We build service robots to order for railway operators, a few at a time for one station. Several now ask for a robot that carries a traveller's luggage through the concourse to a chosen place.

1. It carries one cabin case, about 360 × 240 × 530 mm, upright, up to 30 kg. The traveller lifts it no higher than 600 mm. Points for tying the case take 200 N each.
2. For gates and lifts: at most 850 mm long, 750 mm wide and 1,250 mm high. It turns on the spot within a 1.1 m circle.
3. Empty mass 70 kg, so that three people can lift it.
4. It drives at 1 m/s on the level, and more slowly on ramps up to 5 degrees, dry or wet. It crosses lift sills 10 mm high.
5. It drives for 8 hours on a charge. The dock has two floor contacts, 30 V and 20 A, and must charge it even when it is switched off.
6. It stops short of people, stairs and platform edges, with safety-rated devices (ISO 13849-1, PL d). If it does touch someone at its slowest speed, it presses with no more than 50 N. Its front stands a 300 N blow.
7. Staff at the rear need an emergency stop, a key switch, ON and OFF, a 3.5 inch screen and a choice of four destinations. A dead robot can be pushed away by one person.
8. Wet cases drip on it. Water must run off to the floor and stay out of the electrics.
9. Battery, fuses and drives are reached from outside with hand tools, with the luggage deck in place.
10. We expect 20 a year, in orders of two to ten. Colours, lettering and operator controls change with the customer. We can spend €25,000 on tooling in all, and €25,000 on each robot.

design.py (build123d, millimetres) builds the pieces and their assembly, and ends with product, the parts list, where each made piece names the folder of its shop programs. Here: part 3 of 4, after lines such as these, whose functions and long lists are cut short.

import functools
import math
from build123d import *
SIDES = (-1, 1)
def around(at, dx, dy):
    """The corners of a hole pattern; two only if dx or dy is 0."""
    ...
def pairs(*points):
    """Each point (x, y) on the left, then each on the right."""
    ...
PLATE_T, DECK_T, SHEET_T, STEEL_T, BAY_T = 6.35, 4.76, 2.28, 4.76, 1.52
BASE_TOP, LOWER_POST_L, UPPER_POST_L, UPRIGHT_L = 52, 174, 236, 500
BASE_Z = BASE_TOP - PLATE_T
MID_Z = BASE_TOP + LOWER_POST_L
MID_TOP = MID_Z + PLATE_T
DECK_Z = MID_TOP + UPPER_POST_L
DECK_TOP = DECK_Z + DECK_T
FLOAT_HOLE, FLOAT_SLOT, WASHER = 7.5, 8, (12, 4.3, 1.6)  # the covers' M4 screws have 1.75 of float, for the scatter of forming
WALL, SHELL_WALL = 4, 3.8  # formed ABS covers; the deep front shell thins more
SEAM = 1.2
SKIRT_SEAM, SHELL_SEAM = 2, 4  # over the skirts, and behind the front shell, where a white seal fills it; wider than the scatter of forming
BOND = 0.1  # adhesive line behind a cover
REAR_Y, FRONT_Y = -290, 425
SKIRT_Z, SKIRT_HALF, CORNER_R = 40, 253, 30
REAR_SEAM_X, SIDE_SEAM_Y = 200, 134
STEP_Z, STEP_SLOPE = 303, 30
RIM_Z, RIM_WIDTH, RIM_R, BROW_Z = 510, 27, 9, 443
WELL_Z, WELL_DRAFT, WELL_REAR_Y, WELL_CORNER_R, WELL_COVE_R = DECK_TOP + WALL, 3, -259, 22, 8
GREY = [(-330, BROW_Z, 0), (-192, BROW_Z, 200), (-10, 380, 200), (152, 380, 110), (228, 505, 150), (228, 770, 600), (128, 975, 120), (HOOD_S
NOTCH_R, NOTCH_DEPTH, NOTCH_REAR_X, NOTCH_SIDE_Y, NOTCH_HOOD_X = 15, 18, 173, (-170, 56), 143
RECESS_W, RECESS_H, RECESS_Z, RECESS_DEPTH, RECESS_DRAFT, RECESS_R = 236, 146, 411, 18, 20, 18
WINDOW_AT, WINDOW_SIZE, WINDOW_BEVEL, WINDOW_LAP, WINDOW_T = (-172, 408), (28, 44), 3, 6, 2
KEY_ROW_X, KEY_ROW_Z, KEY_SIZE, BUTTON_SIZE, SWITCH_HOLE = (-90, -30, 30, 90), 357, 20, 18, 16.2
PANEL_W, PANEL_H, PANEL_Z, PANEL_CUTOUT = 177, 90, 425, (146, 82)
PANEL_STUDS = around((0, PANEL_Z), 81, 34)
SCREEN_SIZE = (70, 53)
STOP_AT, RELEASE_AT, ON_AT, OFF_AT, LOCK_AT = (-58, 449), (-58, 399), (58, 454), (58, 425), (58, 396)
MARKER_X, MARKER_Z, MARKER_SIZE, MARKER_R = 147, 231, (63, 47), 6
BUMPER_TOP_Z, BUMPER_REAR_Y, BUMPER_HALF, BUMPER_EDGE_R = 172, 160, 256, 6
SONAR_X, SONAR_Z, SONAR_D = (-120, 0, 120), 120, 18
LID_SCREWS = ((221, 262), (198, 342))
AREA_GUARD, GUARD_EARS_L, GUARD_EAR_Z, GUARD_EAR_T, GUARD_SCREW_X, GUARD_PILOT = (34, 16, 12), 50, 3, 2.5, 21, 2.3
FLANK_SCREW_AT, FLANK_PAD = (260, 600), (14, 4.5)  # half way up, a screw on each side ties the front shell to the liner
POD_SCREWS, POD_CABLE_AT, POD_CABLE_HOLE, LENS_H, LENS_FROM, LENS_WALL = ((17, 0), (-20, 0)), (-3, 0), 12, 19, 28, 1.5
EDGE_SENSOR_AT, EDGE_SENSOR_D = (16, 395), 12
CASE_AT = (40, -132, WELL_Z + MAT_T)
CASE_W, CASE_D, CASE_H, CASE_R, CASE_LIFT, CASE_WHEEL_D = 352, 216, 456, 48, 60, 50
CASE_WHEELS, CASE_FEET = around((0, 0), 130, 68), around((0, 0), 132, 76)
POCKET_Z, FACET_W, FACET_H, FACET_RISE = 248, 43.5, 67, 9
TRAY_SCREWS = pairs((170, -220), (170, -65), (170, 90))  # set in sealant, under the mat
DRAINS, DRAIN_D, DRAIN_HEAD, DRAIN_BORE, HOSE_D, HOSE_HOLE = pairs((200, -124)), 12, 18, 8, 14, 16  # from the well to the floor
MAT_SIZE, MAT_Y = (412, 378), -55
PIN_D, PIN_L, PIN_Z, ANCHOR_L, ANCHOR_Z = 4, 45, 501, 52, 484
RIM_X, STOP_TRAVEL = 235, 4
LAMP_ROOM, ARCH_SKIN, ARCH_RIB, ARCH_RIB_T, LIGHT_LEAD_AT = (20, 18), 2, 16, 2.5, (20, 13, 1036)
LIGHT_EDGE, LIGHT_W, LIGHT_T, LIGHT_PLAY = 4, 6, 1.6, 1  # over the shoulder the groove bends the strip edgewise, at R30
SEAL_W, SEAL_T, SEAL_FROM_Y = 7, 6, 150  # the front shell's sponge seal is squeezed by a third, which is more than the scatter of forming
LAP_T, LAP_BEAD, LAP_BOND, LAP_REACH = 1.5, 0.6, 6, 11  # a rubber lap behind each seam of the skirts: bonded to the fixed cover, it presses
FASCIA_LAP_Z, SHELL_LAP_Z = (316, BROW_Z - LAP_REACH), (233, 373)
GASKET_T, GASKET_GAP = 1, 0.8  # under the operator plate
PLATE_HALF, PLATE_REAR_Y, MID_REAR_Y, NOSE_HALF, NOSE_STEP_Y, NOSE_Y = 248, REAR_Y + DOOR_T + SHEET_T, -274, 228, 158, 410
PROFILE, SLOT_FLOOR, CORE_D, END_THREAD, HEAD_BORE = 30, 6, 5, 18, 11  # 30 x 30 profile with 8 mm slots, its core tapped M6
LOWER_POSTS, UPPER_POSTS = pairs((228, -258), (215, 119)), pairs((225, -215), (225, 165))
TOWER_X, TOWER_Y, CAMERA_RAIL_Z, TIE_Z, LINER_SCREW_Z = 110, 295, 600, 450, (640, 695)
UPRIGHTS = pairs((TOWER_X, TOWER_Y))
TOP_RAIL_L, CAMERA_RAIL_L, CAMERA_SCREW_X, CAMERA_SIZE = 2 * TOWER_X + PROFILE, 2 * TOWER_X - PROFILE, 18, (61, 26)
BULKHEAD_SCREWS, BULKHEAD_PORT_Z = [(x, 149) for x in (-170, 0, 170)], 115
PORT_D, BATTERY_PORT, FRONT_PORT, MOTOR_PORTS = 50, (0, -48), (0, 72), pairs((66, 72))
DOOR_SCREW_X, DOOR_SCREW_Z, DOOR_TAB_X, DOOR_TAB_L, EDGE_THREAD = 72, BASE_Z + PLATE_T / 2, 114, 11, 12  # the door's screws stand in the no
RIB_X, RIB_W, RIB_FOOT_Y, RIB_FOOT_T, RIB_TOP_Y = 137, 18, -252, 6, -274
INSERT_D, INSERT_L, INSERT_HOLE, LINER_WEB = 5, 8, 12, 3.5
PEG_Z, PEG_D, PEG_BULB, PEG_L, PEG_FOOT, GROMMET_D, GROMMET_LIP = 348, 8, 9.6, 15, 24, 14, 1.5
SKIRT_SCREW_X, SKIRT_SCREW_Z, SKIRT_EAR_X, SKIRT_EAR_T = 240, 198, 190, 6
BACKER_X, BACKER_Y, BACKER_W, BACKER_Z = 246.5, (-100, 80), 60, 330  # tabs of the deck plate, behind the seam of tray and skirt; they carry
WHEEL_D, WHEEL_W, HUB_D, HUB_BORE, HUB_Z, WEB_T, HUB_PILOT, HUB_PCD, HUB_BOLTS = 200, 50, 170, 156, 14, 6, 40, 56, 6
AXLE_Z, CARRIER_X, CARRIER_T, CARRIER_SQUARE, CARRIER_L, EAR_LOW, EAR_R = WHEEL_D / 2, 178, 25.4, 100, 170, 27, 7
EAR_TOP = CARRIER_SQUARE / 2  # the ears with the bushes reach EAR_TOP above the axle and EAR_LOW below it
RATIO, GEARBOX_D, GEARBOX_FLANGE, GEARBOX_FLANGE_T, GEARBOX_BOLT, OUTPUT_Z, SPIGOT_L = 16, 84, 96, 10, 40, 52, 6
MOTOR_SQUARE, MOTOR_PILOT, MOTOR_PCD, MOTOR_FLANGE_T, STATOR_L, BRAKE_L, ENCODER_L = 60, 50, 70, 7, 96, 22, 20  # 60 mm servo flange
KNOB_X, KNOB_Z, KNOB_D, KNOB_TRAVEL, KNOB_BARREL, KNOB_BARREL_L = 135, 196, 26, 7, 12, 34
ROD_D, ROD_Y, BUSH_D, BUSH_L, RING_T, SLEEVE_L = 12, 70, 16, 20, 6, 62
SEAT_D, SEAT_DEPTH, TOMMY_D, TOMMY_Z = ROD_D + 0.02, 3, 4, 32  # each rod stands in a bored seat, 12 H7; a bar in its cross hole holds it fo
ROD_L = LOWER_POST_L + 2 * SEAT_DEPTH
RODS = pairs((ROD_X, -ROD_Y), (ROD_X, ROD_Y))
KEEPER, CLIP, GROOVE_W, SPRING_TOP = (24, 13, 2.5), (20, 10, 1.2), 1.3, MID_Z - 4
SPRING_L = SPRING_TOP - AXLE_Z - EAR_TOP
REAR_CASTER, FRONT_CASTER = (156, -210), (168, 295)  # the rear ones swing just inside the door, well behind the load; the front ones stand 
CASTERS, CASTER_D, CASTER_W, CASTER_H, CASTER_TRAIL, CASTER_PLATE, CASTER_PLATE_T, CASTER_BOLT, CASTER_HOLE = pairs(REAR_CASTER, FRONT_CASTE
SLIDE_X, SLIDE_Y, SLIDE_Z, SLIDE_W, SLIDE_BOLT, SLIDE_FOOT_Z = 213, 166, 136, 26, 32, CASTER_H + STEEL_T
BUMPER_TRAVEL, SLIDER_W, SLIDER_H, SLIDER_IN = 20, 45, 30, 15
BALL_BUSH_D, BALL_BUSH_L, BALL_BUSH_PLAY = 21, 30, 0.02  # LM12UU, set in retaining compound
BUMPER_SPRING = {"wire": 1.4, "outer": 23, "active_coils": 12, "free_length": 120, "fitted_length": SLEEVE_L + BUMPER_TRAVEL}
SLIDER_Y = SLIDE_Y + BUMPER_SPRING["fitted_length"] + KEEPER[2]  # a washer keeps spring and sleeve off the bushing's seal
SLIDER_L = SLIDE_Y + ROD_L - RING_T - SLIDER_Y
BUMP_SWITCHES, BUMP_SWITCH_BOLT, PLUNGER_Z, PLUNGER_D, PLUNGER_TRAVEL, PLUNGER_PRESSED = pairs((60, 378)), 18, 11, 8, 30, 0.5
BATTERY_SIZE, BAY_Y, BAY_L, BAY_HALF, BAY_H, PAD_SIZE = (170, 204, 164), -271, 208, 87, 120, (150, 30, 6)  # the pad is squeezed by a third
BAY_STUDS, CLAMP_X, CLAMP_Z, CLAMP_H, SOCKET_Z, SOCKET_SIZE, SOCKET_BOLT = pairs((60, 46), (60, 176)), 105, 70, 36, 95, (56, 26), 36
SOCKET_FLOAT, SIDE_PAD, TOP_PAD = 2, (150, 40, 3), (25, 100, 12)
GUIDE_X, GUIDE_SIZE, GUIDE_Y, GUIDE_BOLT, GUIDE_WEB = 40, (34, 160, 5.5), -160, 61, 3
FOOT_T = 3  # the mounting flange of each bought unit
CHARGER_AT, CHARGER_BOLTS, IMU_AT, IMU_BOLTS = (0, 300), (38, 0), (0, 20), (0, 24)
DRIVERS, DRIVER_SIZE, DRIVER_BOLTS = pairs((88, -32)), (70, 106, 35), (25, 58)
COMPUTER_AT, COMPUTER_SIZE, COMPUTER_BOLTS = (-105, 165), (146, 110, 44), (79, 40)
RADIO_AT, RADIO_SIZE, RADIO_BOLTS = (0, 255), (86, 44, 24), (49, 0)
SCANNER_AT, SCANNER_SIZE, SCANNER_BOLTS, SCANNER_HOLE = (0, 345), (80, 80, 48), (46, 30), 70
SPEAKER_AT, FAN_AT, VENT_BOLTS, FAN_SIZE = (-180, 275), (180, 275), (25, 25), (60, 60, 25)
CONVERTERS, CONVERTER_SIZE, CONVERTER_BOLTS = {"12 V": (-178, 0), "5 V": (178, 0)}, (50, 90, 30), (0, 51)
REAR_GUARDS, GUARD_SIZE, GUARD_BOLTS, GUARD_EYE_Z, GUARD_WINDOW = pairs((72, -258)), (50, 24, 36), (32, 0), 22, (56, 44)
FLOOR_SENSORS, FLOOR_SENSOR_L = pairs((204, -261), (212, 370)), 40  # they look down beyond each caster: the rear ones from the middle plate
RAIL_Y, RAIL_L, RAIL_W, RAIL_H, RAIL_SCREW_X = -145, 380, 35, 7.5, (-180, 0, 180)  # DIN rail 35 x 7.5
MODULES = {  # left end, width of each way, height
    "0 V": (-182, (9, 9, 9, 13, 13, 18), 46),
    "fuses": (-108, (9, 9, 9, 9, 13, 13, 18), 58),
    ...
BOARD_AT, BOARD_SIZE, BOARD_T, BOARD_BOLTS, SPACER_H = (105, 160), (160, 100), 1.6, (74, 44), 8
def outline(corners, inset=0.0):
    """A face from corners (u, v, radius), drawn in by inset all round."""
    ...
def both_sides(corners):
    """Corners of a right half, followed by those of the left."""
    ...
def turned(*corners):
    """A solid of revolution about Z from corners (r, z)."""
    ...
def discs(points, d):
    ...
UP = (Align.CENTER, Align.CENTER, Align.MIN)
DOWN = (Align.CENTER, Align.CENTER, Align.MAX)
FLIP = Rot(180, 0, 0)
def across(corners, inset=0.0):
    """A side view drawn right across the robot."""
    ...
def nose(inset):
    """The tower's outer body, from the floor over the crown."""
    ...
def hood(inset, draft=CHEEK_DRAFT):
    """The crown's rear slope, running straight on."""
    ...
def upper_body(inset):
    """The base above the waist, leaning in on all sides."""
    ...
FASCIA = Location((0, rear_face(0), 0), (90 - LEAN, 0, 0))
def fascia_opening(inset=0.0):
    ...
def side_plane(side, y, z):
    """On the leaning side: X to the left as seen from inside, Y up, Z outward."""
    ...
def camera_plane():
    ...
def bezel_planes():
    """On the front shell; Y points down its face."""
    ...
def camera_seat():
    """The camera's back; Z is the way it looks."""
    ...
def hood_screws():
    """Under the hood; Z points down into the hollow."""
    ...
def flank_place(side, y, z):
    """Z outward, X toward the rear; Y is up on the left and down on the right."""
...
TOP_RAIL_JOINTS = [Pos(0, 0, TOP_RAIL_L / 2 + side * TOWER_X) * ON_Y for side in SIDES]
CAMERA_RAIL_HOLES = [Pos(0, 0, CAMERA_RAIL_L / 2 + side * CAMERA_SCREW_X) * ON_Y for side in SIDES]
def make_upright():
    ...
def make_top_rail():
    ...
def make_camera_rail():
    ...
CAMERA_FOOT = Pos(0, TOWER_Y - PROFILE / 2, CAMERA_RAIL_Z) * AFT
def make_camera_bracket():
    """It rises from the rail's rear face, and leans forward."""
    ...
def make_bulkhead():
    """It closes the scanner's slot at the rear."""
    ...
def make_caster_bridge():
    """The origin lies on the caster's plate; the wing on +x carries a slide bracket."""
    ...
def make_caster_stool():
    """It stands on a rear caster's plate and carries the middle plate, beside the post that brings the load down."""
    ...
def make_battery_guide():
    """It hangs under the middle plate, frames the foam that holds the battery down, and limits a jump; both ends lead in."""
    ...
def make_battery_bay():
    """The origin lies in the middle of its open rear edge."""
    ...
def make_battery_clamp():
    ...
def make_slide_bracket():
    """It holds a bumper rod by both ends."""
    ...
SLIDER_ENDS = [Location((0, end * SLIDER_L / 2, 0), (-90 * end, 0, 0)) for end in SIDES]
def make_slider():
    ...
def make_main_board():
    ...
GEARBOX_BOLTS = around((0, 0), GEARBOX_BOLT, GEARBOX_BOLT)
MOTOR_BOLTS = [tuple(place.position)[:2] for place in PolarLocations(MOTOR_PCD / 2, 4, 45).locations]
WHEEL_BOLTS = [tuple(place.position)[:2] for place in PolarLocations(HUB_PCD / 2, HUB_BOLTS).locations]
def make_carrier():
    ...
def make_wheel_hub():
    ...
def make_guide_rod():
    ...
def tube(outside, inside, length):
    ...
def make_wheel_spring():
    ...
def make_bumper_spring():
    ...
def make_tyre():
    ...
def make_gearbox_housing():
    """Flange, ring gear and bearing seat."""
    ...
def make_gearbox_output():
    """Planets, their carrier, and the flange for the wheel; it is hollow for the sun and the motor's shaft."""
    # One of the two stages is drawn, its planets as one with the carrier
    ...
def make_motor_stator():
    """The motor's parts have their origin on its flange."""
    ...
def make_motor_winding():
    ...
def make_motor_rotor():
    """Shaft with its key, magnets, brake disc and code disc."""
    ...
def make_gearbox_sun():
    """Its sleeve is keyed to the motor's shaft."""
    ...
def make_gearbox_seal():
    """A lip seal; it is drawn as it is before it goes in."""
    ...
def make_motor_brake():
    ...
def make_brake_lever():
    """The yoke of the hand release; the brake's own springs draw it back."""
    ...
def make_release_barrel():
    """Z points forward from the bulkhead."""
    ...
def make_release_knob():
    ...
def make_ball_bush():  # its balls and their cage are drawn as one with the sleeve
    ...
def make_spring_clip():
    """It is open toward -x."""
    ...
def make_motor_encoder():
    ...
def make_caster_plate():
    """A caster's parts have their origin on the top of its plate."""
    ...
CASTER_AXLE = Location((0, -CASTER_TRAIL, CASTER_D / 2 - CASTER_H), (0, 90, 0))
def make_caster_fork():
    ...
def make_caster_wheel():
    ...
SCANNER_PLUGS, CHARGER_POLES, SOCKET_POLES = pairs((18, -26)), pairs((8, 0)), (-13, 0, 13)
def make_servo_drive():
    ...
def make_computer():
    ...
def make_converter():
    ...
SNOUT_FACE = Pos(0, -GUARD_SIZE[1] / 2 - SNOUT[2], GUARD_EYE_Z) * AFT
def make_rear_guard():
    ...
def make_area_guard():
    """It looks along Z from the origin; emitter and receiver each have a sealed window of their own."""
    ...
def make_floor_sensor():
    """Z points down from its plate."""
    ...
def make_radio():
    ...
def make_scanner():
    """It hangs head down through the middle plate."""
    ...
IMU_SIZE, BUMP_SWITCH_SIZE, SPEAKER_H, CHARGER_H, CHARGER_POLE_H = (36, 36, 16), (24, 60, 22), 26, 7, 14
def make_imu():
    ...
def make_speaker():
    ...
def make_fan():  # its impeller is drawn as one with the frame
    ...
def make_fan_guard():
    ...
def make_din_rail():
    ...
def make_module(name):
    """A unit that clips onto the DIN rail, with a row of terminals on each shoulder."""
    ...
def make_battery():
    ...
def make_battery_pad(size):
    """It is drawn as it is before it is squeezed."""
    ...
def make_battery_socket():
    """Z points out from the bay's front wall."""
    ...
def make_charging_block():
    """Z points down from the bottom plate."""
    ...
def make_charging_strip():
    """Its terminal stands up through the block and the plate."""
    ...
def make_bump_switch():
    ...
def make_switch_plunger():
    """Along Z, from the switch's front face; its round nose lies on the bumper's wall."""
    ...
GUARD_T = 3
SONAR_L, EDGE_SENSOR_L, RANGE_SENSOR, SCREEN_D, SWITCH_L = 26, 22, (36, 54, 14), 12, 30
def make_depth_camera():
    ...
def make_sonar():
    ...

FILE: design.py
def make_sonar_sleeve():
    return turned((6.8, 1.3), (11, 1.3, 0.8), (11, 0.1), (SONAR_D / 2 + 0.5, 0.1), (SONAR_D / 2 + 0.5, -8), (6.8, -8))


def make_range_sensor():
    with BuildPart() as part:
        with BuildSketch():
            RectangleRounded(*RANGE_SENSOR[:2], 3)
        extrude(amount=-RANGE_SENSOR[2])
        extrude(discs(around((0, 0), 0, 9), 12), amount=-2, mode=Mode.SUBTRACT)
    return part.part


def led_bar(length, width, height, count):
    with BuildPart() as part:
        Box(length, width, height - 1, align=UP)
        with GridLocations(length / count, 0, count, 1):
            Box(5, 5, height, align=UP)
    return part.part


@functools.cache
def make_right_light_bar():
    """A zigzag strip, which bends edgewise too, as it lies in the arch's groove from the middle down over the shoulder."""
    # It is drawn without the notches between its lamps
    with BuildPart() as part:
        add(hood(ARCH_SKIN + BOND))
        add(light_band(0), mode=Mode.INTERSECT)
        add(hood(ARCH_SKIN + BOND + LIGHT_T), mode=Mode.SUBTRACT)
    return part.part


def make_left_light_bar():
    with BuildPart() as part:
        add(make_right_light_bar())
        mirror(about=Plane.YZ, mode=Mode.REPLACE)
    return part.part


def make_shell_seal():
    """It runs along the front shell's rear edge, and is drawn as it is before it is squeezed."""
    # It is drawn without the tail by which it is bonded to the shell's inner face
    with BuildPart() as part:
        with BuildSketch(Plane.YZ):
            add(outline(GREY, -SHELL_SEAM))
            add(outline(GREY, SEAL_T - SHELL_SEAM), mode=Mode.SUBTRACT)
            with Locations((SEAL_FROM_Y, RIM_Z)):
                Rectangle(600, 600, align=Align.MAX, mode=Mode.SUBTRACT)
        extrude(amount=300, both=True)
        split(bisect_by=Plane.XZ, keep=Keep.BOTTOM)
        add(nose(0.5), mode=Mode.INTERSECT)
        add(nose(0.5 + SEAL_W), mode=Mode.SUBTRACT)
    return part.part


# A lap's lip stands 3 out when it is free; it is drawn as the skirt bends it back, and a little into it.
@functools.cache
def make_right_tray_lap():
    """It is bonded inside the tray's lower edge, and hangs behind the seam to the skirt."""
    with BuildPart() as part:
        add(upper_body(WALL + BOND))
        with BuildPart():
            add(upper_body(WALL + BOND - LAP_BEAD))
            add(across(GREY, 3 - LAP_REACH), mode=Mode.SUBTRACT)
        add(upper_body(WALL + BOND + LAP_T), mode=Mode.SUBTRACT)
        with Locations((REAR_SEAM_X - LAP_BOND - 1, SEAL_FROM_Y, STEP_Z)):
            Box(100, 500, RIM_Z - STEP_Z, align=(Align.MIN, Align.MAX, Align.MIN), mode=Mode.INTERSECT)
        add(across(GREY, -LAP_REACH), mode=Mode.INTERSECT)
        add(across(GREY, LAP_BOND), mode=Mode.SUBTRACT)
    return part.part


def make_left_tray_lap():
    with BuildPart() as part:
        add(make_right_tray_lap())
        mirror(about=Plane.YZ, mode=Mode.REPLACE)
    return part.part


def make_straight_lap(low, high):
    """Along Y behind an upright seam, from the fixed cover's edge; X is toward the skirt, Z outward."""
    section = [(-LAP_BOND, 0, 0), (LAP_REACH - 3, 0, 0), (LAP_REACH - 3, LAP_BEAD, 0), (LAP_REACH, LAP_BEAD, 0), (LAP_REACH, -LAP_T, 0), (-LAP_BOND, -LAP_T, 0)]
    with BuildPart() as part:
        extrude(Plane.XZ * outline(section), amount=(high - low) / 2, both=True)
    return part.part


def make_fascia_seal():
    """Sealant, which fills the seam between deck tray and fascia, over the switches."""
    with BuildPart() as part:
        with BuildSketch(Plane.XZ.offset(-REAR_Y - 14)):
            add(fascia_opening())
            add(fascia_opening(SEAM + 0.2), mode=Mode.SUBTRACT)
            with Locations((0, BROW_Z)):
                Rectangle(2 * REAR_SEAM_X - SEAM, 200, mode=Mode.INTERSECT)
        extrude(amount=30)
        add(upper_body(0.5), mode=Mode.INTERSECT)
        add(upper_body(WALL), mode=Mode.SUBTRACT)
    return part.part


def make_liner_seal():
    """Sealant, which fills the seam between deck tray and liner."""
    with BuildPart() as part:
        extrude(make_deck_tray().faces().filter_by(Plane.XY).group_by(Axis.Z)[-1], amount=SEAM, dir=(0, 0, 1))
    return part.part


DRAIN_BARB_Z, DRAIN_L = WALL + DECK_T + 3, 30


def make_drain():
    """Its head lies flush in the well's floor."""
    r, head, barb = DRAIN_D / 2 - 0.05, DRAIN_HEAD / 2 - 0.05, DRAIN_BORE / 2 + 1.2
    return turned((DRAIN_BORE / 2, 0), (head, 0), (r, r - head), (r, -DRAIN_BARB_Z), (barb, -DRAIN_BARB_Z), (barb, 3 - DRAIN_L), (barb - 0.6, -DRAIN_L), (DRAIN_BORE / 2, -DRAIN_L))


def make_drain_hose():
    return tube(HOSE_D, DRAIN_BORE + 2, WELL_Z - DRAIN_BARB_Z - SKIRT_Z - 2)


def make_grommet():
    """Z is outward from its face; it is drawn as it is before it is squeezed."""
    bore, r, back = PEG_D / 2 - 0.2, GROMMET_D / 2 + 0.2, -GROMMET_LIP - DECK_T
    return turned((bore, 0, 0.5), (r + 3, 0, 0.5), (r + 3, -GROMMET_LIP), (r, -GROMMET_LIP), (r, back), (r + 1.2, back), (r - 0.5, back - GROMMET_LIP), (bore, back - GROMMET_LIP))


def make_bushing():
    r = PORT_D / 2
    return turned((r - 3, 2, 1), (r + 4, 2, 1), (r + 4, 0), (r + 0.3, 0), (r + 0.3, -6.5), (r + 1, -6.5), (r - 0.5, -8.5), (r - 3, -8.5, 1))


# ================================================================ bought: what the operator sees
def make_edge_sensor():
    with BuildPart() as part:
        add(turned((0, 2), (9.5, 2), (9.5, 0), (EDGE_SENSOR_D / 2, 0), (EDGE_SENSOR_D / 2, -EDGE_SENSOR_L), (0, -EDGE_SENSOR_L)))
        with BuildSketch():  # square head
            RectangleRounded(13, 13, 1.5)
        extrude(amount=12)
        with Locations((0, 0, 12)):
            Hole(3.5, 1)
    return part.part


def make_screen():
    """A 3.5 inch module; its glass stands in the plate's window."""
    with BuildPart() as part:
        Box(SCREEN_SIZE[0] + 8, SCREEN_SIZE[1] + 11, SCREEN_D, align=DOWN)
        with BuildSketch():
            RectangleRounded(SCREEN_SIZE[0] - 0.4, SCREEN_SIZE[1] - 0.4, 1.2)
        extrude(amount=1.2)
    return part.part


def barrel():
    """The 16 mm barrel of a panel switch."""
    return turned((0, 0), (8, 0), (8, -12), (7.4, -12), (7.4, -SWITCH_L), (0, -SWITCH_L))


def make_button_body(size):
    with BuildPart() as part:
        with BuildSketch():
            RectangleRounded(size, size, 3.5)
        extrude(amount=5, taper=4)
        add(barrel())
        with Locations((0, 0, 1)):
            Cylinder(6.6, 5, align=UP, mode=Mode.SUBTRACT)
    return part.part


def make_button_cap():
    return turned((0, 1), (6.5, 1), (6.5, 7.5, 1.5), (0, 7.5))


def make_key_switch():
    with BuildPart() as part:
        add(turned((0, 0), (9, 0), (8, 4), (5.5, 4), (5.5, 5.5), (0, 5.5)))
        add(barrel())
        with Locations((0, 0, 5.5)):
            Box(1.6, 7, 10, align=DOWN, mode=Mode.SUBTRACT)
    return part.part


def make_stop_switch():
    with BuildPart() as part:
        with BuildSketch():
            RectangleRounded(30, 32, 4)
        extrude(amount=1.5)
        Cylinder(11, 9, align=UP)
        add(barrel())
        add(turned((0, 9), (4.05, 9), (4.05, -1), (5.6, -1), (5.6, -3 - STOP_TRAVEL), (0, -3 - STOP_TRAVEL)), mode=Mode.SUBTRACT)
    return part.part


def make_stop_knob():
    return turned((0, -3), (5.5, -3), (5.5, -1), (4, -1), (4, 9 + STOP_TRAVEL), (15, 9 + STOP_TRAVEL, 1), (15, 22, 3), (8, 24, 20), (0, 24))


# ================================================================ standard parts
KEYS = {3: (2, 2.5), 4: (2.5, 3), 5: (3, 4), 6: (4, 5)}  # button head, cap head
BUTTON_HEADS, CAP_HEADS = {3: (5.7, 1.65), 4: (7.6, 2.2), 5: (9.5, 2.75), 6: (10.5, 3.3)}, {4: 7, 5: 8.5, 6: 10}
NUTS = {3: (5.5, 2.4, 1.6), 4: (7, 3.2, 1.8), 5: (8, 4.7, 1.5), 6: (10, 5.2, 1.8)}  # across flats, height, nylon ring
CLINCH_NUTS = {4: (5.4, 7.9), 5: (6.4, 8.7)}


def screw(d, length, head, key, shank_from=0):
    top = max(corner[1] for corner in head)
    with BuildPart() as part:
        add(turned((0, -length), (0.4 * d, -length), (d / 2, 0.1 * d - length), (d / 2, shank_from), *head, (0, top)))
        with BuildSketch(Plane.XY.offset(top)):
            RegularPolygon(key / 2, 6, major_radius=False)
        extrude(amount=-0.4 * d, mode=Mode.SUBTRACT)
    return part.part


@functools.cache
def make_button_screw(d, length):
    across_head, height = BUTTON_HEADS[d]
    return screw(d, length, [(across_head / 2, 0), (across_head / 2, 0.6 * height, 0.6 * height), (0.45 * d, height)], KEYS[d][0])


@functools.cache
def make_cap_screw(d, length):
    return screw(d, length, [(CAP_HEADS[d] / 2, 0), (CAP_HEADS[d] / 2, d, 0.1 * d)], KEYS[d][1])


@functools.cache
def make_countersunk_screw(d, length):
    return screw(d, length, [(1.12 * d, 0)], KEYS[d][0], shank_from=-0.62 * d)


@functools.cache
def make_tapping_screw(d, length):
    with BuildPart() as part:
        add(turned((0, -length), (0.1 * d, -length), (d / 2, 0.8 * d - length), (d / 2, 0), (0.95 * d, 0), (0.95 * d, 0.48 * d), (0.62 * d, 0.83 * d), (0, 0.83 * d)))
        with Locations((0, 0, 0.83 * d)), PolarLocations(0, 2, angular_range=180):
            Box(d, 0.2 * d, 0.4 * d, align=DOWN, mode=Mode.SUBTRACT)
    return part.part


@functools.cache
def make_nut(d):
    flats, height, ring = NUTS[d]
    with BuildPart() as part:
        with BuildSketch():
            RegularPolygon(flats / 2, 6, major_radius=False)
        extrude(amount=height)
        Cylinder(0.47 * flats, height + ring, align=UP)
        Hole(d / 2)
    return part.part


@functools.cache
def make_clinch_nut(d):
    shank, body = CLINCH_NUTS[d]
    return turned((d / 2, -0.9), (shank / 2, -0.9), (shank / 2, 0), (body / 2, 0), (body / 2, 2), (d / 2, 2))


@functools.cache
def make_stud(d, length):
    return turned((0, 0), (d / 2, 0), (d / 2, length - 0.1 * d), (0.4 * d, length), (0, length))


@functools.cache
def make_insert():
    return turned((2, 0), (INSERT_D / 2, 0), (INSERT_D / 2, -INSERT_L), (2, -INSERT_L))


@functools.cache
def make_strap_pin():
    r = PIN_D / 2
    return turned((0, 0), (r - 0.4, 0), (r, 0.4), (r, PIN_L - 0.4), (r - 0.4, PIN_L), (0, PIN_L))


# ================================================================ the load
def facets(rows):
    """Rows (z, count) of four-sided points on the case's rear face."""
    with BuildPart() as part:
        with BuildSketch(Plane.XZ.offset(CASE_D / 2 - 0.5)):
            Polygon((-FACET_W / 2 + 0.3, 0), (0, -FACET_H / 2 + 0.4), (FACET_W / 2 - 0.3, 0), (0, FACET_H / 2 - 0.4), align=None)
        loft([part.pending_faces[0], Vertex(0, -CASE_D / 2 - FACET_RISE, 0)], ruled=True)
    return [Pos((k - (count - 1) / 2) * FACET_W, 0, z) * part.part for z, count in rows for k in range(count)]


@functools.cache
def make_case_shell():
    top = CASE_LIFT + CASE_H
    with BuildPart() as part:
        with BuildSketch(Plane.XZ.offset(CASE_D / 2 - 30)):
            with Locations((0, CASE_LIFT + CASE_H / 2)):
                RectangleRounded(CASE_W, CASE_H, CASE_R)
        extrude(amount=30 - CASE_D)
        fillet(part.edges().group_by(Axis.Y)[-1], 30)
        for corners, radius in (
            ([(CASE_W / 2, CASE_LIFT, CASE_R), (CASE_W / 2, POCKET_Z - 3, 0)], 26),  # lower panel
            ([(CASE_W / 2 - 6, POCKET_Z + 10, 34), (CASE_W / 2 - 6, top - 6, CASE_R - 6)], 20),  # pocket lid
        ):
            with BuildPart() as panel:
                extrude(Plane.XZ.offset(CASE_D / 2 - 30) * outline(both_sides(corners)), amount=30)
                fillet([edge for edge in panel.edges().group_by(Axis.Y)[0] if abs((edge @ 0.5).Z - POCKET_Z + 3) > 1], radius)
        add(facets([(POCKET_Z + 69 + k * FACET_H / 2, 6 + k % 2) for k in range(5)] + [(CASE_LIFT + 48 + k * FACET_H / 2, 6 + k % 2) for k in range(4)]))
        with Locations((0, -CASE_D / 2, POCKET_Z + 172)):  # badge
            Box(50, 2 * FACET_RISE + 2, 32)
    return part.part


def make_case_trim():
    """Zips, pullers, handle and wheel housings."""
    top = CASE_LIFT + CASE_H
    with BuildPart() as part:
        for y, width in ((-CASE_D / 2 + 52, 10), (-CASE_D / 2 + 100, 26)):
            with BuildSketch(Plane.XZ.offset(-y)):
                with Locations((0, CASE_LIFT + CASE_H / 2)):
                    RectangleRounded(CASE_W + 6, CASE_H + 6, CASE_R + 3)
            extrude(amount=width / 2, both=True)
        extrude(Plane.XZ.offset(CASE_D / 2 - 24) * outline(both_sides([(CASE_W / 2 + 2, POCKET_Z, 42), (CASE_W / 2 + 2, top + 2, CASE_R + 2)])), amount=-25)
        with BuildSketch(Plane.XZ.offset(-10)):  # carrying handle
            add(outline(both_sides([(105, top - 2, 0), (92, top + 18, 12)])))
            add(outline(both_sides([(70, top + 4, 0), (64, top + 11, 3)])), mode=Mode.SUBTRACT)
        extrude(amount=14, both=True)
        with Locations(*[(-CASE_W / 2 - 4, -CASE_D / 2 + 100, z) for z in (CASE_LIFT + 52, CASE_LIFT + 182)], (-CASE_W / 2 + 110, -CASE_D / 2 + 25, top - 8)):
            Box(8, 14, 44)
        with BuildSketch(Plane.XY.offset(CASE_LIFT - 4)):
            with Locations(*CASE_FEET):
                RectangleRounded(74, 74, 24)
        extrude(amount=22)
        with Locations(*[(x, y, CASE_WHEEL_D / 2) for x, y in CASE_WHEELS]):
            Box(12, 24, CASE_LIFT - CASE_WHEEL_D / 2, align=(Align.CENTER, Align.CENTER, Align.MIN))
            Cylinder(5, 40, rotation=(0, 90, 0))
            with Locations((-13, 0), (13, 0)):
                Cylinder(CASE_WHEEL_D / 2, 13, rotation=(0, 90, 0))
        with Locations(*[(x, y, CASE_LIFT - 6) for x, y in CASE_WHEELS]):
            Cylinder(20, 8)
        with Locations((0, 0, CASE_LIFT + 2)):
            Box(2 * CASE_WHEELS[-1][0], 2 * CASE_WHEELS[-1][1], 8)
        add(make_case_shell(), mode=Mode.SUBTRACT)
    return part.part


# ================================================================ where the copies stand
def on(points, z):
    return [Pos(x, y, z) for x, y in points]


def under(points, z):
    """Upside down, as a screw that goes in from below."""
    return [Pos(x, y, z) * FLIP for x, y in points]


def each(places, inner):
    return [place * spot for place in places for spot in inner]


def facing_out(points, z, z_dir=(0, 0, 1)):
    return [Location(Plane((x, y, z), x_dir=(math.copysign(1, x), 0, 0), z_dir=z_dir)) for x, y in points]


FORWARD = Rot(-90, 0, 0)  # Z along +y
DRIVE_UNITS = [Location(Plane((side * CARRIER_X, 0, AXLE_Z), x_dir=(0, side, 0), z_dir=(side, 0, 0))) for side in SIDES]
MOTORS = each(DRIVE_UNITS, [Pos(0, 0, -SPIGOT_L)])
CASTER_TOPS, BRIDGES, STOOLS = on(CASTERS, CASTER_H), facing_out(pairs(FRONT_CASTER), CASTER_H), on(pairs(REAR_CASTER), CASTER_H)
KNOBS = each(on(pairs((KNOB_X, SIDE_SEAM_Y + SHEET_T)), KNOB_Z), [FORWARD])
FLOOR_EYES = [Pos(x, y, BASE_Z if y > 0 else MID_Z) * FLIP for x, y in FLOOR_SENSORS]
FORKS = each(CASTER_TOPS, [Rot(0, 0, 180)])
SLIDE_RODS = [place * FORWARD for place in on(pairs((SLIDE_X, SLIDE_Y)), SLIDE_Z)]
SLIDERS = [Pos(side * SLIDE_X, SLIDER_Y + SLIDER_L / 2, SLIDE_Z) * Rot(0, 0, 90 - side * 90) for side in SIDES]
SLIDER_WASHERS = each(SLIDE_RODS, [Pos(0, 0, BUMPER_SPRING["fitted_length"])])
ROD_ENDS = [*under(RODS, MID_Z + SEAT_DEPTH), *SLIDE_RODS]
BAY = Pos(0, BAY_Y, BASE_TOP)
SOCKET = BAY * Pos(0, BAY_L + BAY_T, SOCKET_Z) * FORWARD
CLAMP = BAY * Pos(0, 0, CLAMP_Z) * Rot(90, 0, 0)
SIDE_PADS = [BAY * Location(Plane((side * BAY_HALF, BAY_L / 2, BAY_H / 2), x_dir=(0, 1, 0), z_dir=(side, 0, 0))) for side in SIDES]
CHARGER = Pos(*CHARGER_AT, BASE_Z) * FLIP
TOP_RAIL = Location(Plane((-TOP_RAIL_L / 2, TOWER_Y, MID_TOP + UPRIGHT_L + PROFILE / 2), x_dir=(0, 1, 0), z_dir=(1, 0, 0)))
CAMERA_RAIL = Location(Plane((-CAMERA_RAIL_L / 2, TOWER_Y, CAMERA_RAIL_Z), x_dir=(0, 0, -1), z_dir=(1, 0, 0)))
UPRIGHT_FEET = [Pos(x, y, MID_TOP) * Rot(0, 0, 180 * (x < 0)) for x, y in UPRIGHTS]
IN_SLOT = Pos(0, 0, SLOT_FLOOR - PROFILE / 2)
CAMERA, CAMERA_WINDOW = camera_seat().location, camera_plane().offset(-WALL - 0.7).location
BOARD = Pos(*BOARD_AT, MID_TOP + SPACER_H)
RECESS = FASCIA * Pos(0, 0, -RECESS_DEPTH)
PANEL = RECESS * Pos(0, 0, GASKET_GAP)
PANEL_BUTTONS = each([PANEL], on([ON_AT, OFF_AT, RELEASE_AT], SHEET_T))
KEY_BUTTONS = each([RECESS], on([(x, KEY_ROW_Z) for x in KEY_ROW_X], 0))
STOP, LOCK = each([PANEL], on([STOP_AT, LOCK_AT], SHEET_T))
SCREEN, REAR_WINDOW = PANEL * Pos(0, PANEL_Z), FASCIA * Pos(*WINDOW_AT, -WALL - BOND - WINDOW_T)
REAR_SENSOR = REAR_WINDOW * Pos(0, 0, -BOND)
PODS = [pod_place(side) for side in SIDES]
POD_LAMP = Location((POD_CABLE_AT[0] - LAMP_ROOM[0] / 2, 0, 42), (0, 90, 0))
BEZELS = [plane.location for plane in bezel_planes()]
AREA_GUARDS = [*(pod * pod_guard(side) for pod, side in zip(PODS, SIDES)), *each(BEZELS, [bezel_seat()])]
FLANK_SEATS = each(flank_screws(), [Pos(0, 0, -SHELL_WALL - BOND - FLANK_PAD[1])])
FASCIA_LAPS = [FASCIA * Pos(side * (REAR_SEAM_X - SEAM / 2), sum(FASCIA_LAP_Z) / 2, -WALL - BOND) * Rot(0, 0, 90 - side * 90) for side in SIDES]
SHELL_LAPS = [flank_place(side, SIDE_SEAM_Y + SEAM, sum(SHELL_LAP_Z) / 2) * Pos(0, 0, -SHELL_WALL - BOND) for side in SIDES]
EDGE_SENSORS = [side_plane(side, *EDGE_SENSOR_AT).location for side in SIDES]
ANCHORS = [
    *(Pos(side * RIM_X, y) * Rot(0, 0, 90 - side * 90) for side in SIDES for y in NOTCH_SIDE_Y),
    *(Pos(side * NOTCH_REAR_X, REAR_Y + SKIRT_HALF - RIM_X) * Rot(0, 0, -90) for side in SIDES),
]
SONARS = sonar_places()
SKIRT_JAWS, SKIRT_EARS = facing_out(JAWS, MID_TOP), facing_out(pairs((SKIRT_EAR_X, MID_REAR_Y)), MID_Z + PLATE_T / 2, (0, -1, 0))
SKIRT_FRONTS = each(on(pairs((SKIRT_SCREW_X, SIDE_SEAM_Y)), SKIRT_SCREW_Z), [FORWARD])
SHELL_CLEATS = facing_out(SHELL_SCREWS, MID_TOP)
LINER_HOLES = [Pos(x, TOWER_Y, z) * FORWARD for x, z in pairs(*[(TOWER_X, z) for z in LINER_SCREW_Z])]
COVER_WASHERS = under(SHELL_SCREWS, MID_Z) + hood_screws() + under(BUMPER_SCREWS, SLIDE_Z - SLIDER_H / 2)
ON_WASHER = [Pos(0, 0, WASHER[2])]

# Fastenings: Z points the way that each comes from. All nuts lock; screws that go into tapped holes carry a nylon locking patch.
AT = {
    "Caster screw": each(BRIDGES, under(around((0, 0), CASTER_BOLT, CASTER_BOLT), -CASTER_PLATE_T)),
    "Caster nut": each(BRIDGES, on(around((0, 0), CASTER_BOLT, CASTER_BOLT), STEEL_T)),
    "Rear caster screw": each(STOOLS, under(around((0, 0), CASTER_BOLT, CASTER_BOLT), -CASTER_PLATE_T)),
    "Stool screw": on(STOOL_SCREWS, MID_TOP),
    "Bridge screw": under(BRIDGE_SCREWS, BASE_Z),
    "Slide screw": each(BRIDGES, under(SLIDE_SCREWS, 0)),
    "Rod screw": under(RODS, BASE_Z) + on(RODS, MID_TOP),
    "Lower frame screw": under(LOWER_POSTS, BASE_Z),
    "Middle plate screw": on(LOWER_POSTS, MID_TOP),
    "Upper frame screw": under([*UPPER_POSTS, *UPRIGHTS], MID_Z),
    "Deck screw": on(UPPER_POSTS, DECK_TOP),
    "Slide rod screw": each(SLIDE_RODS, [Pos(0, 0, -STEEL_T) * FLIP, Pos(0, 0, ROD_L + STEEL_T)]),
    "Rail joint screw": each(UPRIGHT_FEET, [UPRIGHT_JOINT * IN_SLOT]) + each([TOP_RAIL], [joint * IN_SLOT for joint in TOP_RAIL_JOINTS]),
    "Tie screw": [Pos(x, y + SLOT_FLOOR, TIE_Z) * FORWARD for x, y in UPRIGHTS],
    "Liner screw": each(LINER_HOLES, [Pos(0, 0, SLOT_FLOOR)]),
    "Bracket screw": each([CAMERA_RAIL], [hole * IN_SLOT for hole in CAMERA_RAIL_HOLES]),
    "Camera screw": each([CAMERA], under(pairs((CAMERA_SCREW_X, 0)), -SHEET_T)),

    "Camera clinch nut": each([CAMERA_FOOT], on(pairs((CAMERA_SCREW_X, 0)), SHEET_T)),
    "Gearbox screw": each(DRIVE_UNITS, on(GEARBOX_BOLTS, GEARBOX_FLANGE_T)),
    "Motor screw": each(MOTORS, under(MOTOR_BOLTS, -MOTOR_FLANGE_T)),
    "Wheel screw": each(DRIVE_UNITS, on(WHEEL_BOLTS, OUTPUT_Z + WEB_T)),
    "Guide bush": [place for rod in on(RODS, AXLE_Z) for place in (rod * Pos(0, 0, EAR_TOP - BUSH_L), rod * FLIP * Pos(0, 0, EAR_LOW - BUSH_L))],
    "Ball bush": each(SLIDERS, [end * Pos(0, 0, -BALL_BUSH_L) for end in SLIDER_ENDS]),
    "Release nut": each(KNOBS, [Pos(0, 0, -SHEET_T) * FLIP]),
    "Bulkhead screw": on(BULKHEAD_SCREWS, BASE_TOP + SHEET_T),
    "Door screw": each([DOOR], on(pairs((DOOR_SCREW_X, DOOR_SCREW_Z)), 0)),
    "Battery guide screw": under(GUIDE_SCREWS, MID_Z - GUIDE_WEB),
    "Bay stud": each([BAY], under(BAY_STUDS, BAY_T)),
    "Bay nut": each([BAY], under(BAY_STUDS, -PLATE_T)),
    "Socket stud": each([SOCKET], on(pairs((SOCKET_BOLT, 0)), -BAY_T)),
    "Socket nut": each([SOCKET], on(pairs((SOCKET_BOLT, 0)), FOOT_T)),
    "Bay clinch nut": each([CLAMP], under(pairs((CLAMP_X, 0)), -BAY_T)),
    "Clamp screw": each([CLAMP], on(pairs((CLAMP_X, 0)), STEEL_T)),
    "Base unit screw": on(BASE_UNIT_SCREWS, BASE_TOP + FOOT_T) + under(around(CHARGER_AT, *CHARGER_BOLTS), BASE_Z - FOOT_T),
    "Unit screw": on(UNIT_SCREWS, MID_TOP + FOOT_T),
    "DIN rail screw": on(RAIL_SCREWS, MID_TOP + 1),
    "Fan screw": on(around(FAN_AT, *VENT_BOLTS), MID_TOP + FAN_SIZE[2] + GUARD_T),
    "Board spacer": on(around(BOARD_AT, *BOARD_BOLTS), MID_TOP),
    "Board screw": each([BOARD], on(around((0, 0), *BOARD_BOLTS), BOARD_T)),
    "Bushing": [*on(PORTS, MID_TOP), Pos(0, SIDE_SEAM_Y + SHEET_T, BULKHEAD_PORT_Z) * FORWARD],
    "Skirt grommet": [Location(Plane((side * (BACKER_X + GROMMET_LIP), y, PEG_Z), x_dir=(0, side, 0), z_dir=(side, 0, 0))) for side in SIDES for y in BACKER_Y],
    "Skirt insert": SKIRT_FRONTS,
    "Skirt screw": each(SKIRT_FRONTS, [Pos(0, 0, SHEET_T)]),
    "Skirt ear screw": each(SKIRT_EARS, [Pos(0, 0, SKIRT_EAR_T)]),
    "Cover washer": COVER_WASHERS,
    "Shell insert": each(SHELL_CLEATS, [FLIP]),
    "Shell screw": each(COVER_WASHERS[:4], ON_WASHER),
    "Bumper insert": under(BUMPER_SCREWS, SLIDE_Z + SLIDER_H / 2),
    "Bumper screw": each(COVER_WASHERS[6:], ON_WASHER),
    "Lid insert": on(pairs(*LID_SCREWS), BUMPER_TOP_Z - WALL),
    "Lid screw": on(pairs(*LID_SCREWS), BUMPER_TOP_Z),
    "Fascia insert": on(pairs((RIB_X, RIB_TOP_Y)), DECK_Z),
    "Fascia screw": on(pairs((RIB_X, RIB_FOOT_Y)), MID_TOP + RIB_FOOT_T) + on(pairs((RIB_X, RIB_TOP_Y)), DECK_TOP),
    "Liner nut": each(LINER_HOLES, [Pos(0, 0, -PROFILE / 2 - LINER_WEB) * FLIP]),
    "Crown insert": each(hood_screws(), [Pos(0, 0, -WALL)]),
    "Hood screw": each(COVER_WASHERS[4:6], ON_WASHER),
    "Flank insert": FLANK_SEATS,
    "Flank screw": flank_screws(),
    "Guard screw": each(AREA_GUARDS, on(pairs((GUARD_SCREW_X, 0)), -GUARD_EAR_Z)),
    "Pod insert": each(PODS, under(POD_SCREWS, 0)),
    "Pod screw": each(PODS, under(POD_SCREWS, -WALL)),
    "Tray screw": on(TRAY_SCREWS, WELL_Z),
    "Panel stud": each([PANEL], under(PANEL_STUDS, SHEET_T)),
    "Panel nut": each([RECESS], under(PANEL_STUDS, -WALL)),
    "Switch nut": each([*PANEL_BUTTONS, STOP, LOCK], [Pos(0, 0, -SHEET_T) * FLIP]) + each(KEY_BUTTONS, [Pos(0, 0, -WALL) * FLIP]),
    "Sensor nut": each(EDGE_SENSORS, [Pos(0, 0, -WALL) * FLIP]) + each(FLOOR_EYES, [Pos(0, 0, -PLATE_T) * FLIP]),
    "Strap pin": each(ANCHORS, [Pos(0, -PIN_L / 2, PIN_Z) * FORWARD]) + [hood_pin(side).location for side in SIDES],
}


if __name__ == "__main__":
    carrier, hub, tyre, rod, bridge, stool = make_carrier(), make_wheel_hub(), make_tyre(), make_guide_rod(), make_caster_bridge(), make_caster_stool()
    housing, output, stator, winding, rotor, brake, encoder = make_gearbox_housing(), make_gearbox_output(), make_motor_stator(), make_motor_winding(), make_motor_rotor(), make_motor_brake(), make_motor_encoder()
    sun, output_bearing, seal, motor_bearing = make_gearbox_sun(), tube(67.96, 40.04, 9), make_gearbox_seal(), tube(31.96, 14.06, 9)
    caster_plate, caster_fork, caster_wheel = make_caster_plate(), make_caster_fork(), make_caster_wheel()
    bush, ring, sleeve = tube(BUSH_D + 0.04, ROD_D + 0.06, BUSH_L), tube(24, ROD_D - 0.4, RING_T), tube(18, ROD_D - 0.4, SLEEVE_L)
    wheel_spring, bumper_spring, slide_bracket, slider = make_wheel_spring(), make_bumper_spring(), make_slide_bracket(), make_slider()
    upright, jaw, ear, leaning_cleat, fascia_rib, liner_rib, anchor = make_upright(), make_skirt_jaw(), make_skirt_ear(), make_leaning_cleat(), make_fascia_rib(), make_liner_rib(), make_strap_anchor()
    lens, pod_lamp, marker, drain, hose = make_pod_lens(), led_bar(36, 14, 4, 3), make_red_marker(), make_drain(), make_drain_hose()
    servo_drive, bump_switch, plunger, strip, bushing = make_servo_drive(), make_bump_switch(), make_switch_plunger(), make_charging_strip(), make_bushing()
    sonar, sonar_sleeve, edge_sensor, floor_sensor, rear_guard = make_sonar(), make_sonar_sleeve(), make_edge_sensor(), make_floor_sensor(), make_rear_guard()
    battery_guide, converter, washer = make_battery_guide(), make_converter(), tube(*WASHER)
    button_body, key_body, cap = make_button_body(BUTTON_SIZE), make_button_body(KEY_SIZE), make_button_cap()
    spacer, switch_nut, sensor_nut = tube(6, 3.2, SPACER_H), tube(19, 16, 4), tube(16, EDGE_SENSOR_D, 4)
    ball_bush, keeper, clip, lever, knob_barrel, knob = make_ball_bush(), tube(*KEEPER), make_spring_clip(), make_brake_lever(), make_release_barrel(), make_release_knob()
    area_guard, bezel, mask, top_pad, side_pad = make_area_guard(), make_guard_bezel(), make_guard_mask(), make_battery_pad(TOP_PAD), make_battery_pad(SIDE_PAD)
    peg, grommet, flank_cleat, flank_pad, fascia_lap, shell_lap = make_skirt_peg(), make_grommet(), make_flank_cleat(), make_flank_pad(), make_straight_lap(*FASCIA_LAP_Z), make_straight_lap(*SHELL_LAP_Z)
    module_at = {name: Pos(x, RAIL_Y, MID_TOP) for name, (x, _, _) in MODULES.items()}
    plungers = [place * Pos(0, BUMP_SWITCH_SIZE[1] / 2, PLUNGER_Z) * FORWARD for place in on(BUMP_SWITCHES, BASE_TOP)]

    assembly = Compound(children=[
        Pos(0, 0, BASE_Z) * make_bottom_plate(),  # Bottom plate-1
        Pos(0, 0, MID_Z) * make_middle_plate(),  # Middle plate-1
        Pos(0, 0, DECK_Z) * make_deck_plate(),  # Deck plate-1
        *[place * make_lower_post() for place in on(LOWER_POSTS, BASE_TOP)],  # Lower post
        *[place * make_upper_post() for place in on(UPPER_POSTS, MID_TOP)],  # Upper post
        *[place * upright for place in UPRIGHT_FEET],  # Upright
        TOP_RAIL * make_top_rail(),  # Top rail-1
        CAMERA_RAIL * make_camera_rail(),  # Camera rail-1
        CAMERA_FOOT * make_camera_bracket(),  # Camera bracket-1
        Pos(0, SIDE_SEAM_Y, BASE_TOP) * make_bulkhead(),  # Bulkhead-1
        *[place * bridge for place in BRIDGES],  # Caster bridge
        *[place * stool for place in STOOLS],  # Caster stool
        *[place * caster_plate for place in CASTER_TOPS],  # Caster plate
        *[place * caster_fork for place in FORKS],  # Caster fork
        *[place * CASTER_AXLE * caster_wheel for place in FORKS],  # Caster wheel
        *[place * rod for place in ROD_ENDS],  # Guide rod
        *[place * ring for place in on(RODS, BASE_TOP) + each(SLIDE_RODS, [Pos(0, 0, ROD_L - RING_T)])],  # Stop ring
        *[place * sleeve for place in on(RODS, SPRING_TOP - SLEEVE_L) + SLIDE_RODS],  # Stop sleeve
        *[place * wheel_spring for place in on(RODS, SPRING_TOP - SPRING_L)],  # Wheel spring
        *[place * keeper for place in on(RODS, SPRING_TOP)],  # Spring washer
        *[place * clip for place in facing_out(RODS, SPRING_TOP + KEEPER[2])],  # Spring clip
        *[place * carrier for place in DRIVE_UNITS],  # Carrier
        *[place * bush for place in AT["Guide bush"]],  # Guide bush
        *[place * housing for place in DRIVE_UNITS],  # Gearbox housing
        *[place * output for place in DRIVE_UNITS],  # Gearbox output
        *[place * sun for place in DRIVE_UNITS],  # Gearbox sun
        *[place * output_bearing for place in each(DRIVE_UNITS, [Pos(0, 0, 13), Pos(0, 0, 23)])],  # Gearbox bearing
        *[place * seal for place in DRIVE_UNITS],  # Gearbox seal
        *[place * stator for place in MOTORS],  # Motor stator
        *[place * winding for place in MOTORS],  # Motor winding
        *[place * rotor for place in MOTORS],  # Motor rotor
        *[place * motor_bearing for place in each(MOTORS, [Pos(0, 0, -10), Pos(0, 0, -94)])],  # Motor bearing
        *[place * brake for place in MOTORS],  # Motor brake
        *[place * encoder for place in MOTORS],  # Motor encoder
        *[place * lever for place in MOTORS],  # Brake lever
        *[place * knob_barrel for place in KNOBS],  # Release barrel
        *[place * knob for place in KNOBS],  # Release knob
        *[place * hub for place in DRIVE_UNITS],  # Wheel hub
        *[place * tyre for place in DRIVE_UNITS],  # Tyre
        *[place * slide_bracket for place in on(pairs((SLIDE_X, SLIDE_Y)), SLIDE_FOOT_Z)],  # Slide bracket
        *[place * slider for place in SLIDERS],  # Slider
        *[place * ball_bush for place in AT["Ball bush"]],  # Ball bush
        *[place * keeper for place in SLIDER_WASHERS],  # Slider washer
        *[place * bumper_spring for place in SLIDE_RODS],  # Bumper spring
        *[place * bump_switch for place in on(BUMP_SWITCHES, BASE_TOP)],  # Bump switch
        *[place * plunger for place in plungers],  # Switch plunger
        BAY * make_battery_bay(),  # Battery bay-1
        BAY * Pos(0, BAY_L - BATTERY_SIZE[1], BAY_T) * make_battery(),  # Battery-1
        SOCKET * make_battery_socket(),  # Battery socket-1
        CLAMP * make_battery_clamp(),  # Battery clamp-1
        CLAMP * make_battery_pad(PAD_SIZE),  # Battery pad-1
        *[place * side_pad for place in SIDE_PADS],  # Battery side pad
        *[place * top_pad for place in on(pairs((GUIDE_X, GUIDE_Y)), MID_Z)],  # Battery top pad
        *[place * battery_guide for place in under(pairs((GUIDE_X, GUIDE_Y)), MID_Z)],  # Battery guide
        CHARGER * make_charging_block(),  # Charging block-1
        *[CHARGER * Location((x, y, 0), 180 * (x < 0)) * strip for x, y in CHARGER_POLES],  # Charging strip
        Pos(*IMU_AT, BASE_TOP) * make_imu(),  # Inertial unit-1
        *[place * servo_drive for place in on(DRIVERS, MID_TOP)],  # Servo drive
        Pos(*COMPUTER_AT, MID_TOP) * make_computer(),  # Computer-1
        Pos(*RADIO_AT, MID_TOP) * make_radio(),  # Radio-1
        Pos(*SCANNER_AT, MID_TOP) * make_scanner(),  # Scanner-1
        *[place * rear_guard for place in on(REAR_GUARDS, MID_TOP)],  # Rear guard
        *[place * SNOUT_FACE * mask for place in on(REAR_GUARDS, MID_TOP)],  # Guard mask
        *[place * area_guard for place in AREA_GUARDS[:2]],  # Flank guard
        *[place * area_guard for place in AREA_GUARDS[2:]],  # Front guard
        *[place * bezel for place in BEZELS],  # Guard bezel
        *[place * floor_sensor for place in FLOOR_EYES],  # Floor sensor
        Pos(*SPEAKER_AT, MID_TOP) * make_speaker(),  # Speaker-1
        Pos(*FAN_AT, MID_TOP) * make_fan(),  # Fan-1
        Pos(*FAN_AT, MID_TOP + FAN_SIZE[2]) * make_fan_guard(),  # Fan guard-1
        BOARD * make_main_board(),  # Main board-1
        Pos(0, RAIL_Y, MID_TOP) * make_din_rail(),  # DIN rail-1
        Pos(*CONVERTERS["12 V"], MID_TOP) * converter,  # Computer converter-1
        module_at["0 V"] * make_module("0 V"),  # Terminal block-1
        module_at["fuses"] * make_module("fuses"),  # Fuse block-1
        module_at["charge fuses"] * make_module("charge fuses"),  # Charge fuse holder-1
        module_at["contactor"] * make_module("contactor"),  # Contactor-1
        module_at["pre-charge"] * make_module("pre-charge"),  # Pre-charge unit-1
        module_at["safety"] * make_module("safety"),  # Safety controller-1
        Pos(*CONVERTERS["5 V"], MID_TOP) * converter,  # Logic converter-1
        CAMERA * make_depth_camera(),  # Depth camera-1
        make_front_shell(),  # Front shell-1
        CAMERA_WINDOW * make_camera_window(),  # Camera window-1
        make_shell_seal(),  # Shell seal-1
        *[place * shell_lap for place in SHELL_LAPS],  # Shell lap
        *[place * flank_pad for place in FLANK_SEATS],  # Flank pad
        *[place * flank_cleat for place in flank_screws()],  # Flank cleat
        make_crown_bridge(),  # Crown bridge-1
        *[place * leaning_cleat for place in SHELL_CLEATS],  # Leaning cleat
        make_liner(),  # Liner-1
        make_liner_seal(),  # Liner seal-1
        *[Pos(x, 0) * liner_rib for x, _ in UPRIGHTS],  # Liner rib
        make_left_hood_rail(),  # Left hood rail-1
        make_right_hood_rail(),  # Right hood rail-1
        make_left_light_arch(),  # Left light arch-1
        make_right_light_arch(),  # Right light arch-1
        make_left_light_bar(),  # Left light bar-1
        make_right_light_bar(),  # Right light bar-1
        make_deck_tray(),  # Deck tray-1
        make_left_tray_lap(),  # Left tray lap-1
        make_right_tray_lap(),  # Right tray lap-1
        Pos(0, MAT_Y, WELL_Z) * make_deck_mat(),  # Deck mat-1
        *[place * drain for place in on(DRAINS, WELL_Z)],  # Drain
        *[place * hose for place in under(DRAINS, WELL_Z - DRAIN_BARB_Z)],  # Drain hose
        *[place * anchor for place in ANCHORS],  # Strap anchor
        PODS[0] * make_left_lamp_pod(),  # Left lamp pod-1
        PODS[1] * make_right_lamp_pod(),  # Right lamp pod-1
        *[place * lens for place in PODS],  # Pod lens
        *[place * POD_LAMP * pod_lamp for place in PODS],  # Pod lamp
        *[place * edge_sensor for place in EDGE_SENSORS],  # Side sensor
        make_left_skirt(),  # Left skirt-1
        make_right_skirt(),  # Right skirt-1
        *[place * jaw for place in SKIRT_JAWS],  # Skirt jaw
        *[place * peg for place in AT["Skirt grommet"]],  # Skirt peg
        *[place * grommet for place in AT["Skirt grommet"]],  # Skirt grommet
        *[place * ear for place in SKIRT_EARS],  # Skirt ear
        make_bumper(),  # Bumper-1
        make_left_bumper_bracket(),  # Left bumper bracket-1
        make_right_bumper_bracket(),  # Right bumper bracket-1
        *[place * sonar for place in SONARS],  # Sonar
        *[place * sonar_sleeve for place in SONARS],  # Sonar sleeve
        FASCIA * make_fascia(),  # Fascia-1
        *[Pos(side * RIB_X, 0) * fascia_rib for side in SIDES],  # Fascia rib
        make_fascia_seal(),  # Fascia seal-1
        *[place * fascia_lap for place in FASCIA_LAPS],  # Fascia lap
        RECESS * make_panel_gasket(),  # Panel gasket-1
        PANEL * make_operator_plate(),  # Operator plate-1
        SCREEN * make_screen(),  # Screen-1
        STOP * make_stop_switch(),  # Stop switch-1
        STOP * make_stop_knob(),  # Stop knob-1
        LOCK * make_key_switch(),  # Key switch-1
        *[place * button_body for place in PANEL_BUTTONS],  # Panel button
        PANEL_BUTTONS[0] * cap,  # On cap-1
        PANEL_BUTTONS[1] * cap,  # Off cap-1
        PANEL_BUTTONS[2] * cap,  # Release cap-1
        *[place * key_body for place in KEY_BUTTONS],  # Destination button
        *[place * cap for place in KEY_BUTTONS],  # Destination cap
        REAR_WINDOW * make_rear_window(),  # Rear window-1
        REAR_SENSOR * make_range_sensor(),  # Range sensor-1
        DOOR * Pos(0, 0, -SHEET_T) * make_door_plate(),  # Door plate-1
        DOOR * make_rear_cover(),  # Rear cover-1
        DOOR * make_black_panel(),  # Black panel-1
        *[DOOR * Pos(side * MARKER_X, MARKER_Z) * marker for side in SIDES],  # Red marker

        Pos(CASE_AT) * make_case_shell(),  # Suitcase-1
        Pos(CASE_AT) * make_case_trim(),  # Suitcase trim-1
        *[place * make_button_screw(6, 16) for place in AT["Caster screw"]],  # Caster screw
        *[place * make_nut(6) for place in AT["Caster nut"]],  # Caster nut
        *[place * make_button_screw(6, 10) for place in AT["Rear caster screw"]],  # Rear caster screw
        *[place * make_button_screw(6, 12) for place in AT["Stool screw"]],  # Stool screw
        *[place * make_button_screw(6, 16) for place in AT["Rod screw"]],  # Rod screw
        *[place * make_button_screw(5, 12) for place in AT["Bridge screw"]],  # Bridge screw
        *[place * make_button_screw(5, 10) for place in AT["Slide screw"]],  # Slide screw
        *[place * make_button_screw(6, 20) for place in AT["Lower frame screw"]],  # Lower frame screw
        *[place * make_button_screw(6, 20) for place in AT["Middle plate screw"]],  # Middle plate screw
        *[place * make_button_screw(6, 20) for place in AT["Upper frame screw"]],  # Upper frame screw
        *[place * make_button_screw(6, 20) for place in AT["Deck screw"]],  # Deck screw
        *[place * make_button_screw(6, 20) for place in AT["Slide rod screw"]],  # Slide rod screw
        *[place * make_cap_screw(6, 35) for place in AT["Rail joint screw"]],  # Rail joint screw
        *[place * make_cap_screw(4, 25) for place in AT["Tie screw"]],  # Tie screw
        *[place * make_cap_screw(4, 30) for place in AT["Liner screw"]],  # Liner screw
        *[place * make_cap_screw(4, 25) for place in AT["Bracket screw"]],  # Bracket screw
        *[place * make_button_screw(3, 6) for place in AT["Camera screw"]],  # Camera screw
        *[place * make_clinch_nut(4) for place in AT["Camera clinch nut"]],  # Camera clinch nut
        *[place * make_cap_screw(6, 25) for place in AT["Gearbox screw"]],  # Gearbox screw
        *[place * make_cap_screw(5, 16) for place in AT["Motor screw"]],  # Motor screw
        *[place * make_button_screw(6, 16) for place in AT["Wheel screw"]],  # Wheel screw
        *[place * make_button_screw(5, 8) for place in AT["Bulkhead screw"]],  # Bulkhead screw
        *[place * make_button_screw(4, 12) for place in AT["Door screw"]],  # Door screw
        *[place * make_button_screw(4, 8) for place in AT["Battery guide screw"]],  # Battery guide screw
        *[place * make_stud(5, 15) for place in AT["Bay stud"]],  # Bay stud
        *[place * make_nut(5) for place in AT["Bay nut"]],  # Bay nut
        *[place * make_stud(4, 12) for place in AT["Socket stud"]],  # Socket stud
        *[place * make_nut(4) for place in AT["Socket nut"]],  # Socket nut
        *[place * make_clinch_nut(5) for place in AT["Bay clinch nut"]],  # Bay clinch nut
        *[place * make_button_screw(5, 10) for place in AT["Clamp screw"]],  # Clamp screw
        *[place * make_button_screw(4, 10) for place in AT["Base unit screw"]],  # Base unit screw
        *[place * make_button_screw(4, 10) for place in AT["Unit screw"]],  # Unit screw
        *[place * make_button_screw(4, 8) for place in AT["DIN rail screw"]],  # DIN rail screw
        *[place * make_cap_screw(4, 35) for place in AT["Fan screw"]],  # Fan screw
        *[place * make_button_screw(3, 16) for place in AT["Board screw"]],  # Board screw
        *[place * make_insert() for place in AT["Skirt insert"]],  # Skirt insert
        *[place * make_button_screw(4, 10) for place in AT["Skirt screw"]],  # Skirt screw
        *[place * make_button_screw(4, 16) for place in AT["Skirt ear screw"]],  # Skirt ear screw
        *[place * washer for place in AT["Cover washer"]],  # Cover washer
        *[place * make_insert() for place in AT["Shell insert"]],  # Shell insert
        *[place * make_button_screw(4, 16) for place in AT["Shell screw"]],  # Shell screw
        *[place * make_insert() for place in AT["Bumper insert"]],  # Bumper insert
        *[place * make_cap_screw(4, 40) for place in AT["Bumper screw"]],  # Bumper screw
        *[place * make_insert() for place in AT["Lid insert"]],  # Lid insert
        *[place * make_button_screw(4, 12) for place in AT["Lid screw"]],  # Lid screw
        *[place * make_insert() for place in AT["Fascia insert"]],  # Fascia insert
        *[place * make_button_screw(4, 12) for place in AT["Fascia screw"]],  # Fascia screw
        *[place * make_nut(4) for place in AT["Liner nut"]],  # Liner nut
        *[place * make_insert() for place in AT["Crown insert"]],  # Crown insert
        *[place * make_button_screw(4, 12) for place in AT["Hood screw"]],  # Hood screw
        *[place * make_insert() for place in AT["Flank insert"]],  # Flank insert
        *[place * make_button_screw(4, 16) for place in AT["Flank screw"]],  # Flank screw
        *[place * make_tapping_screw(2.9, 9.5) for place in AT["Guard screw"]],  # Guard screw
        *[place * make_insert() for place in AT["Pod insert"]],  # Pod insert
        *[place * make_button_screw(4, 12) for place in AT["Pod screw"]],  # Pod screw
        *[place * make_countersunk_screw(4, 10) for place in AT["Tray screw"]],  # Tray screw
        *[place * make_stud(3, 12) for place in AT["Panel stud"]],  # Panel stud
        *[place * make_nut(3) for place in AT["Panel nut"]],  # Panel nut
        *[place * make_strap_pin() for place in AT["Strap pin"]],  # Strap pin
        *[place * spacer for place in AT["Board spacer"]],  # Board spacer
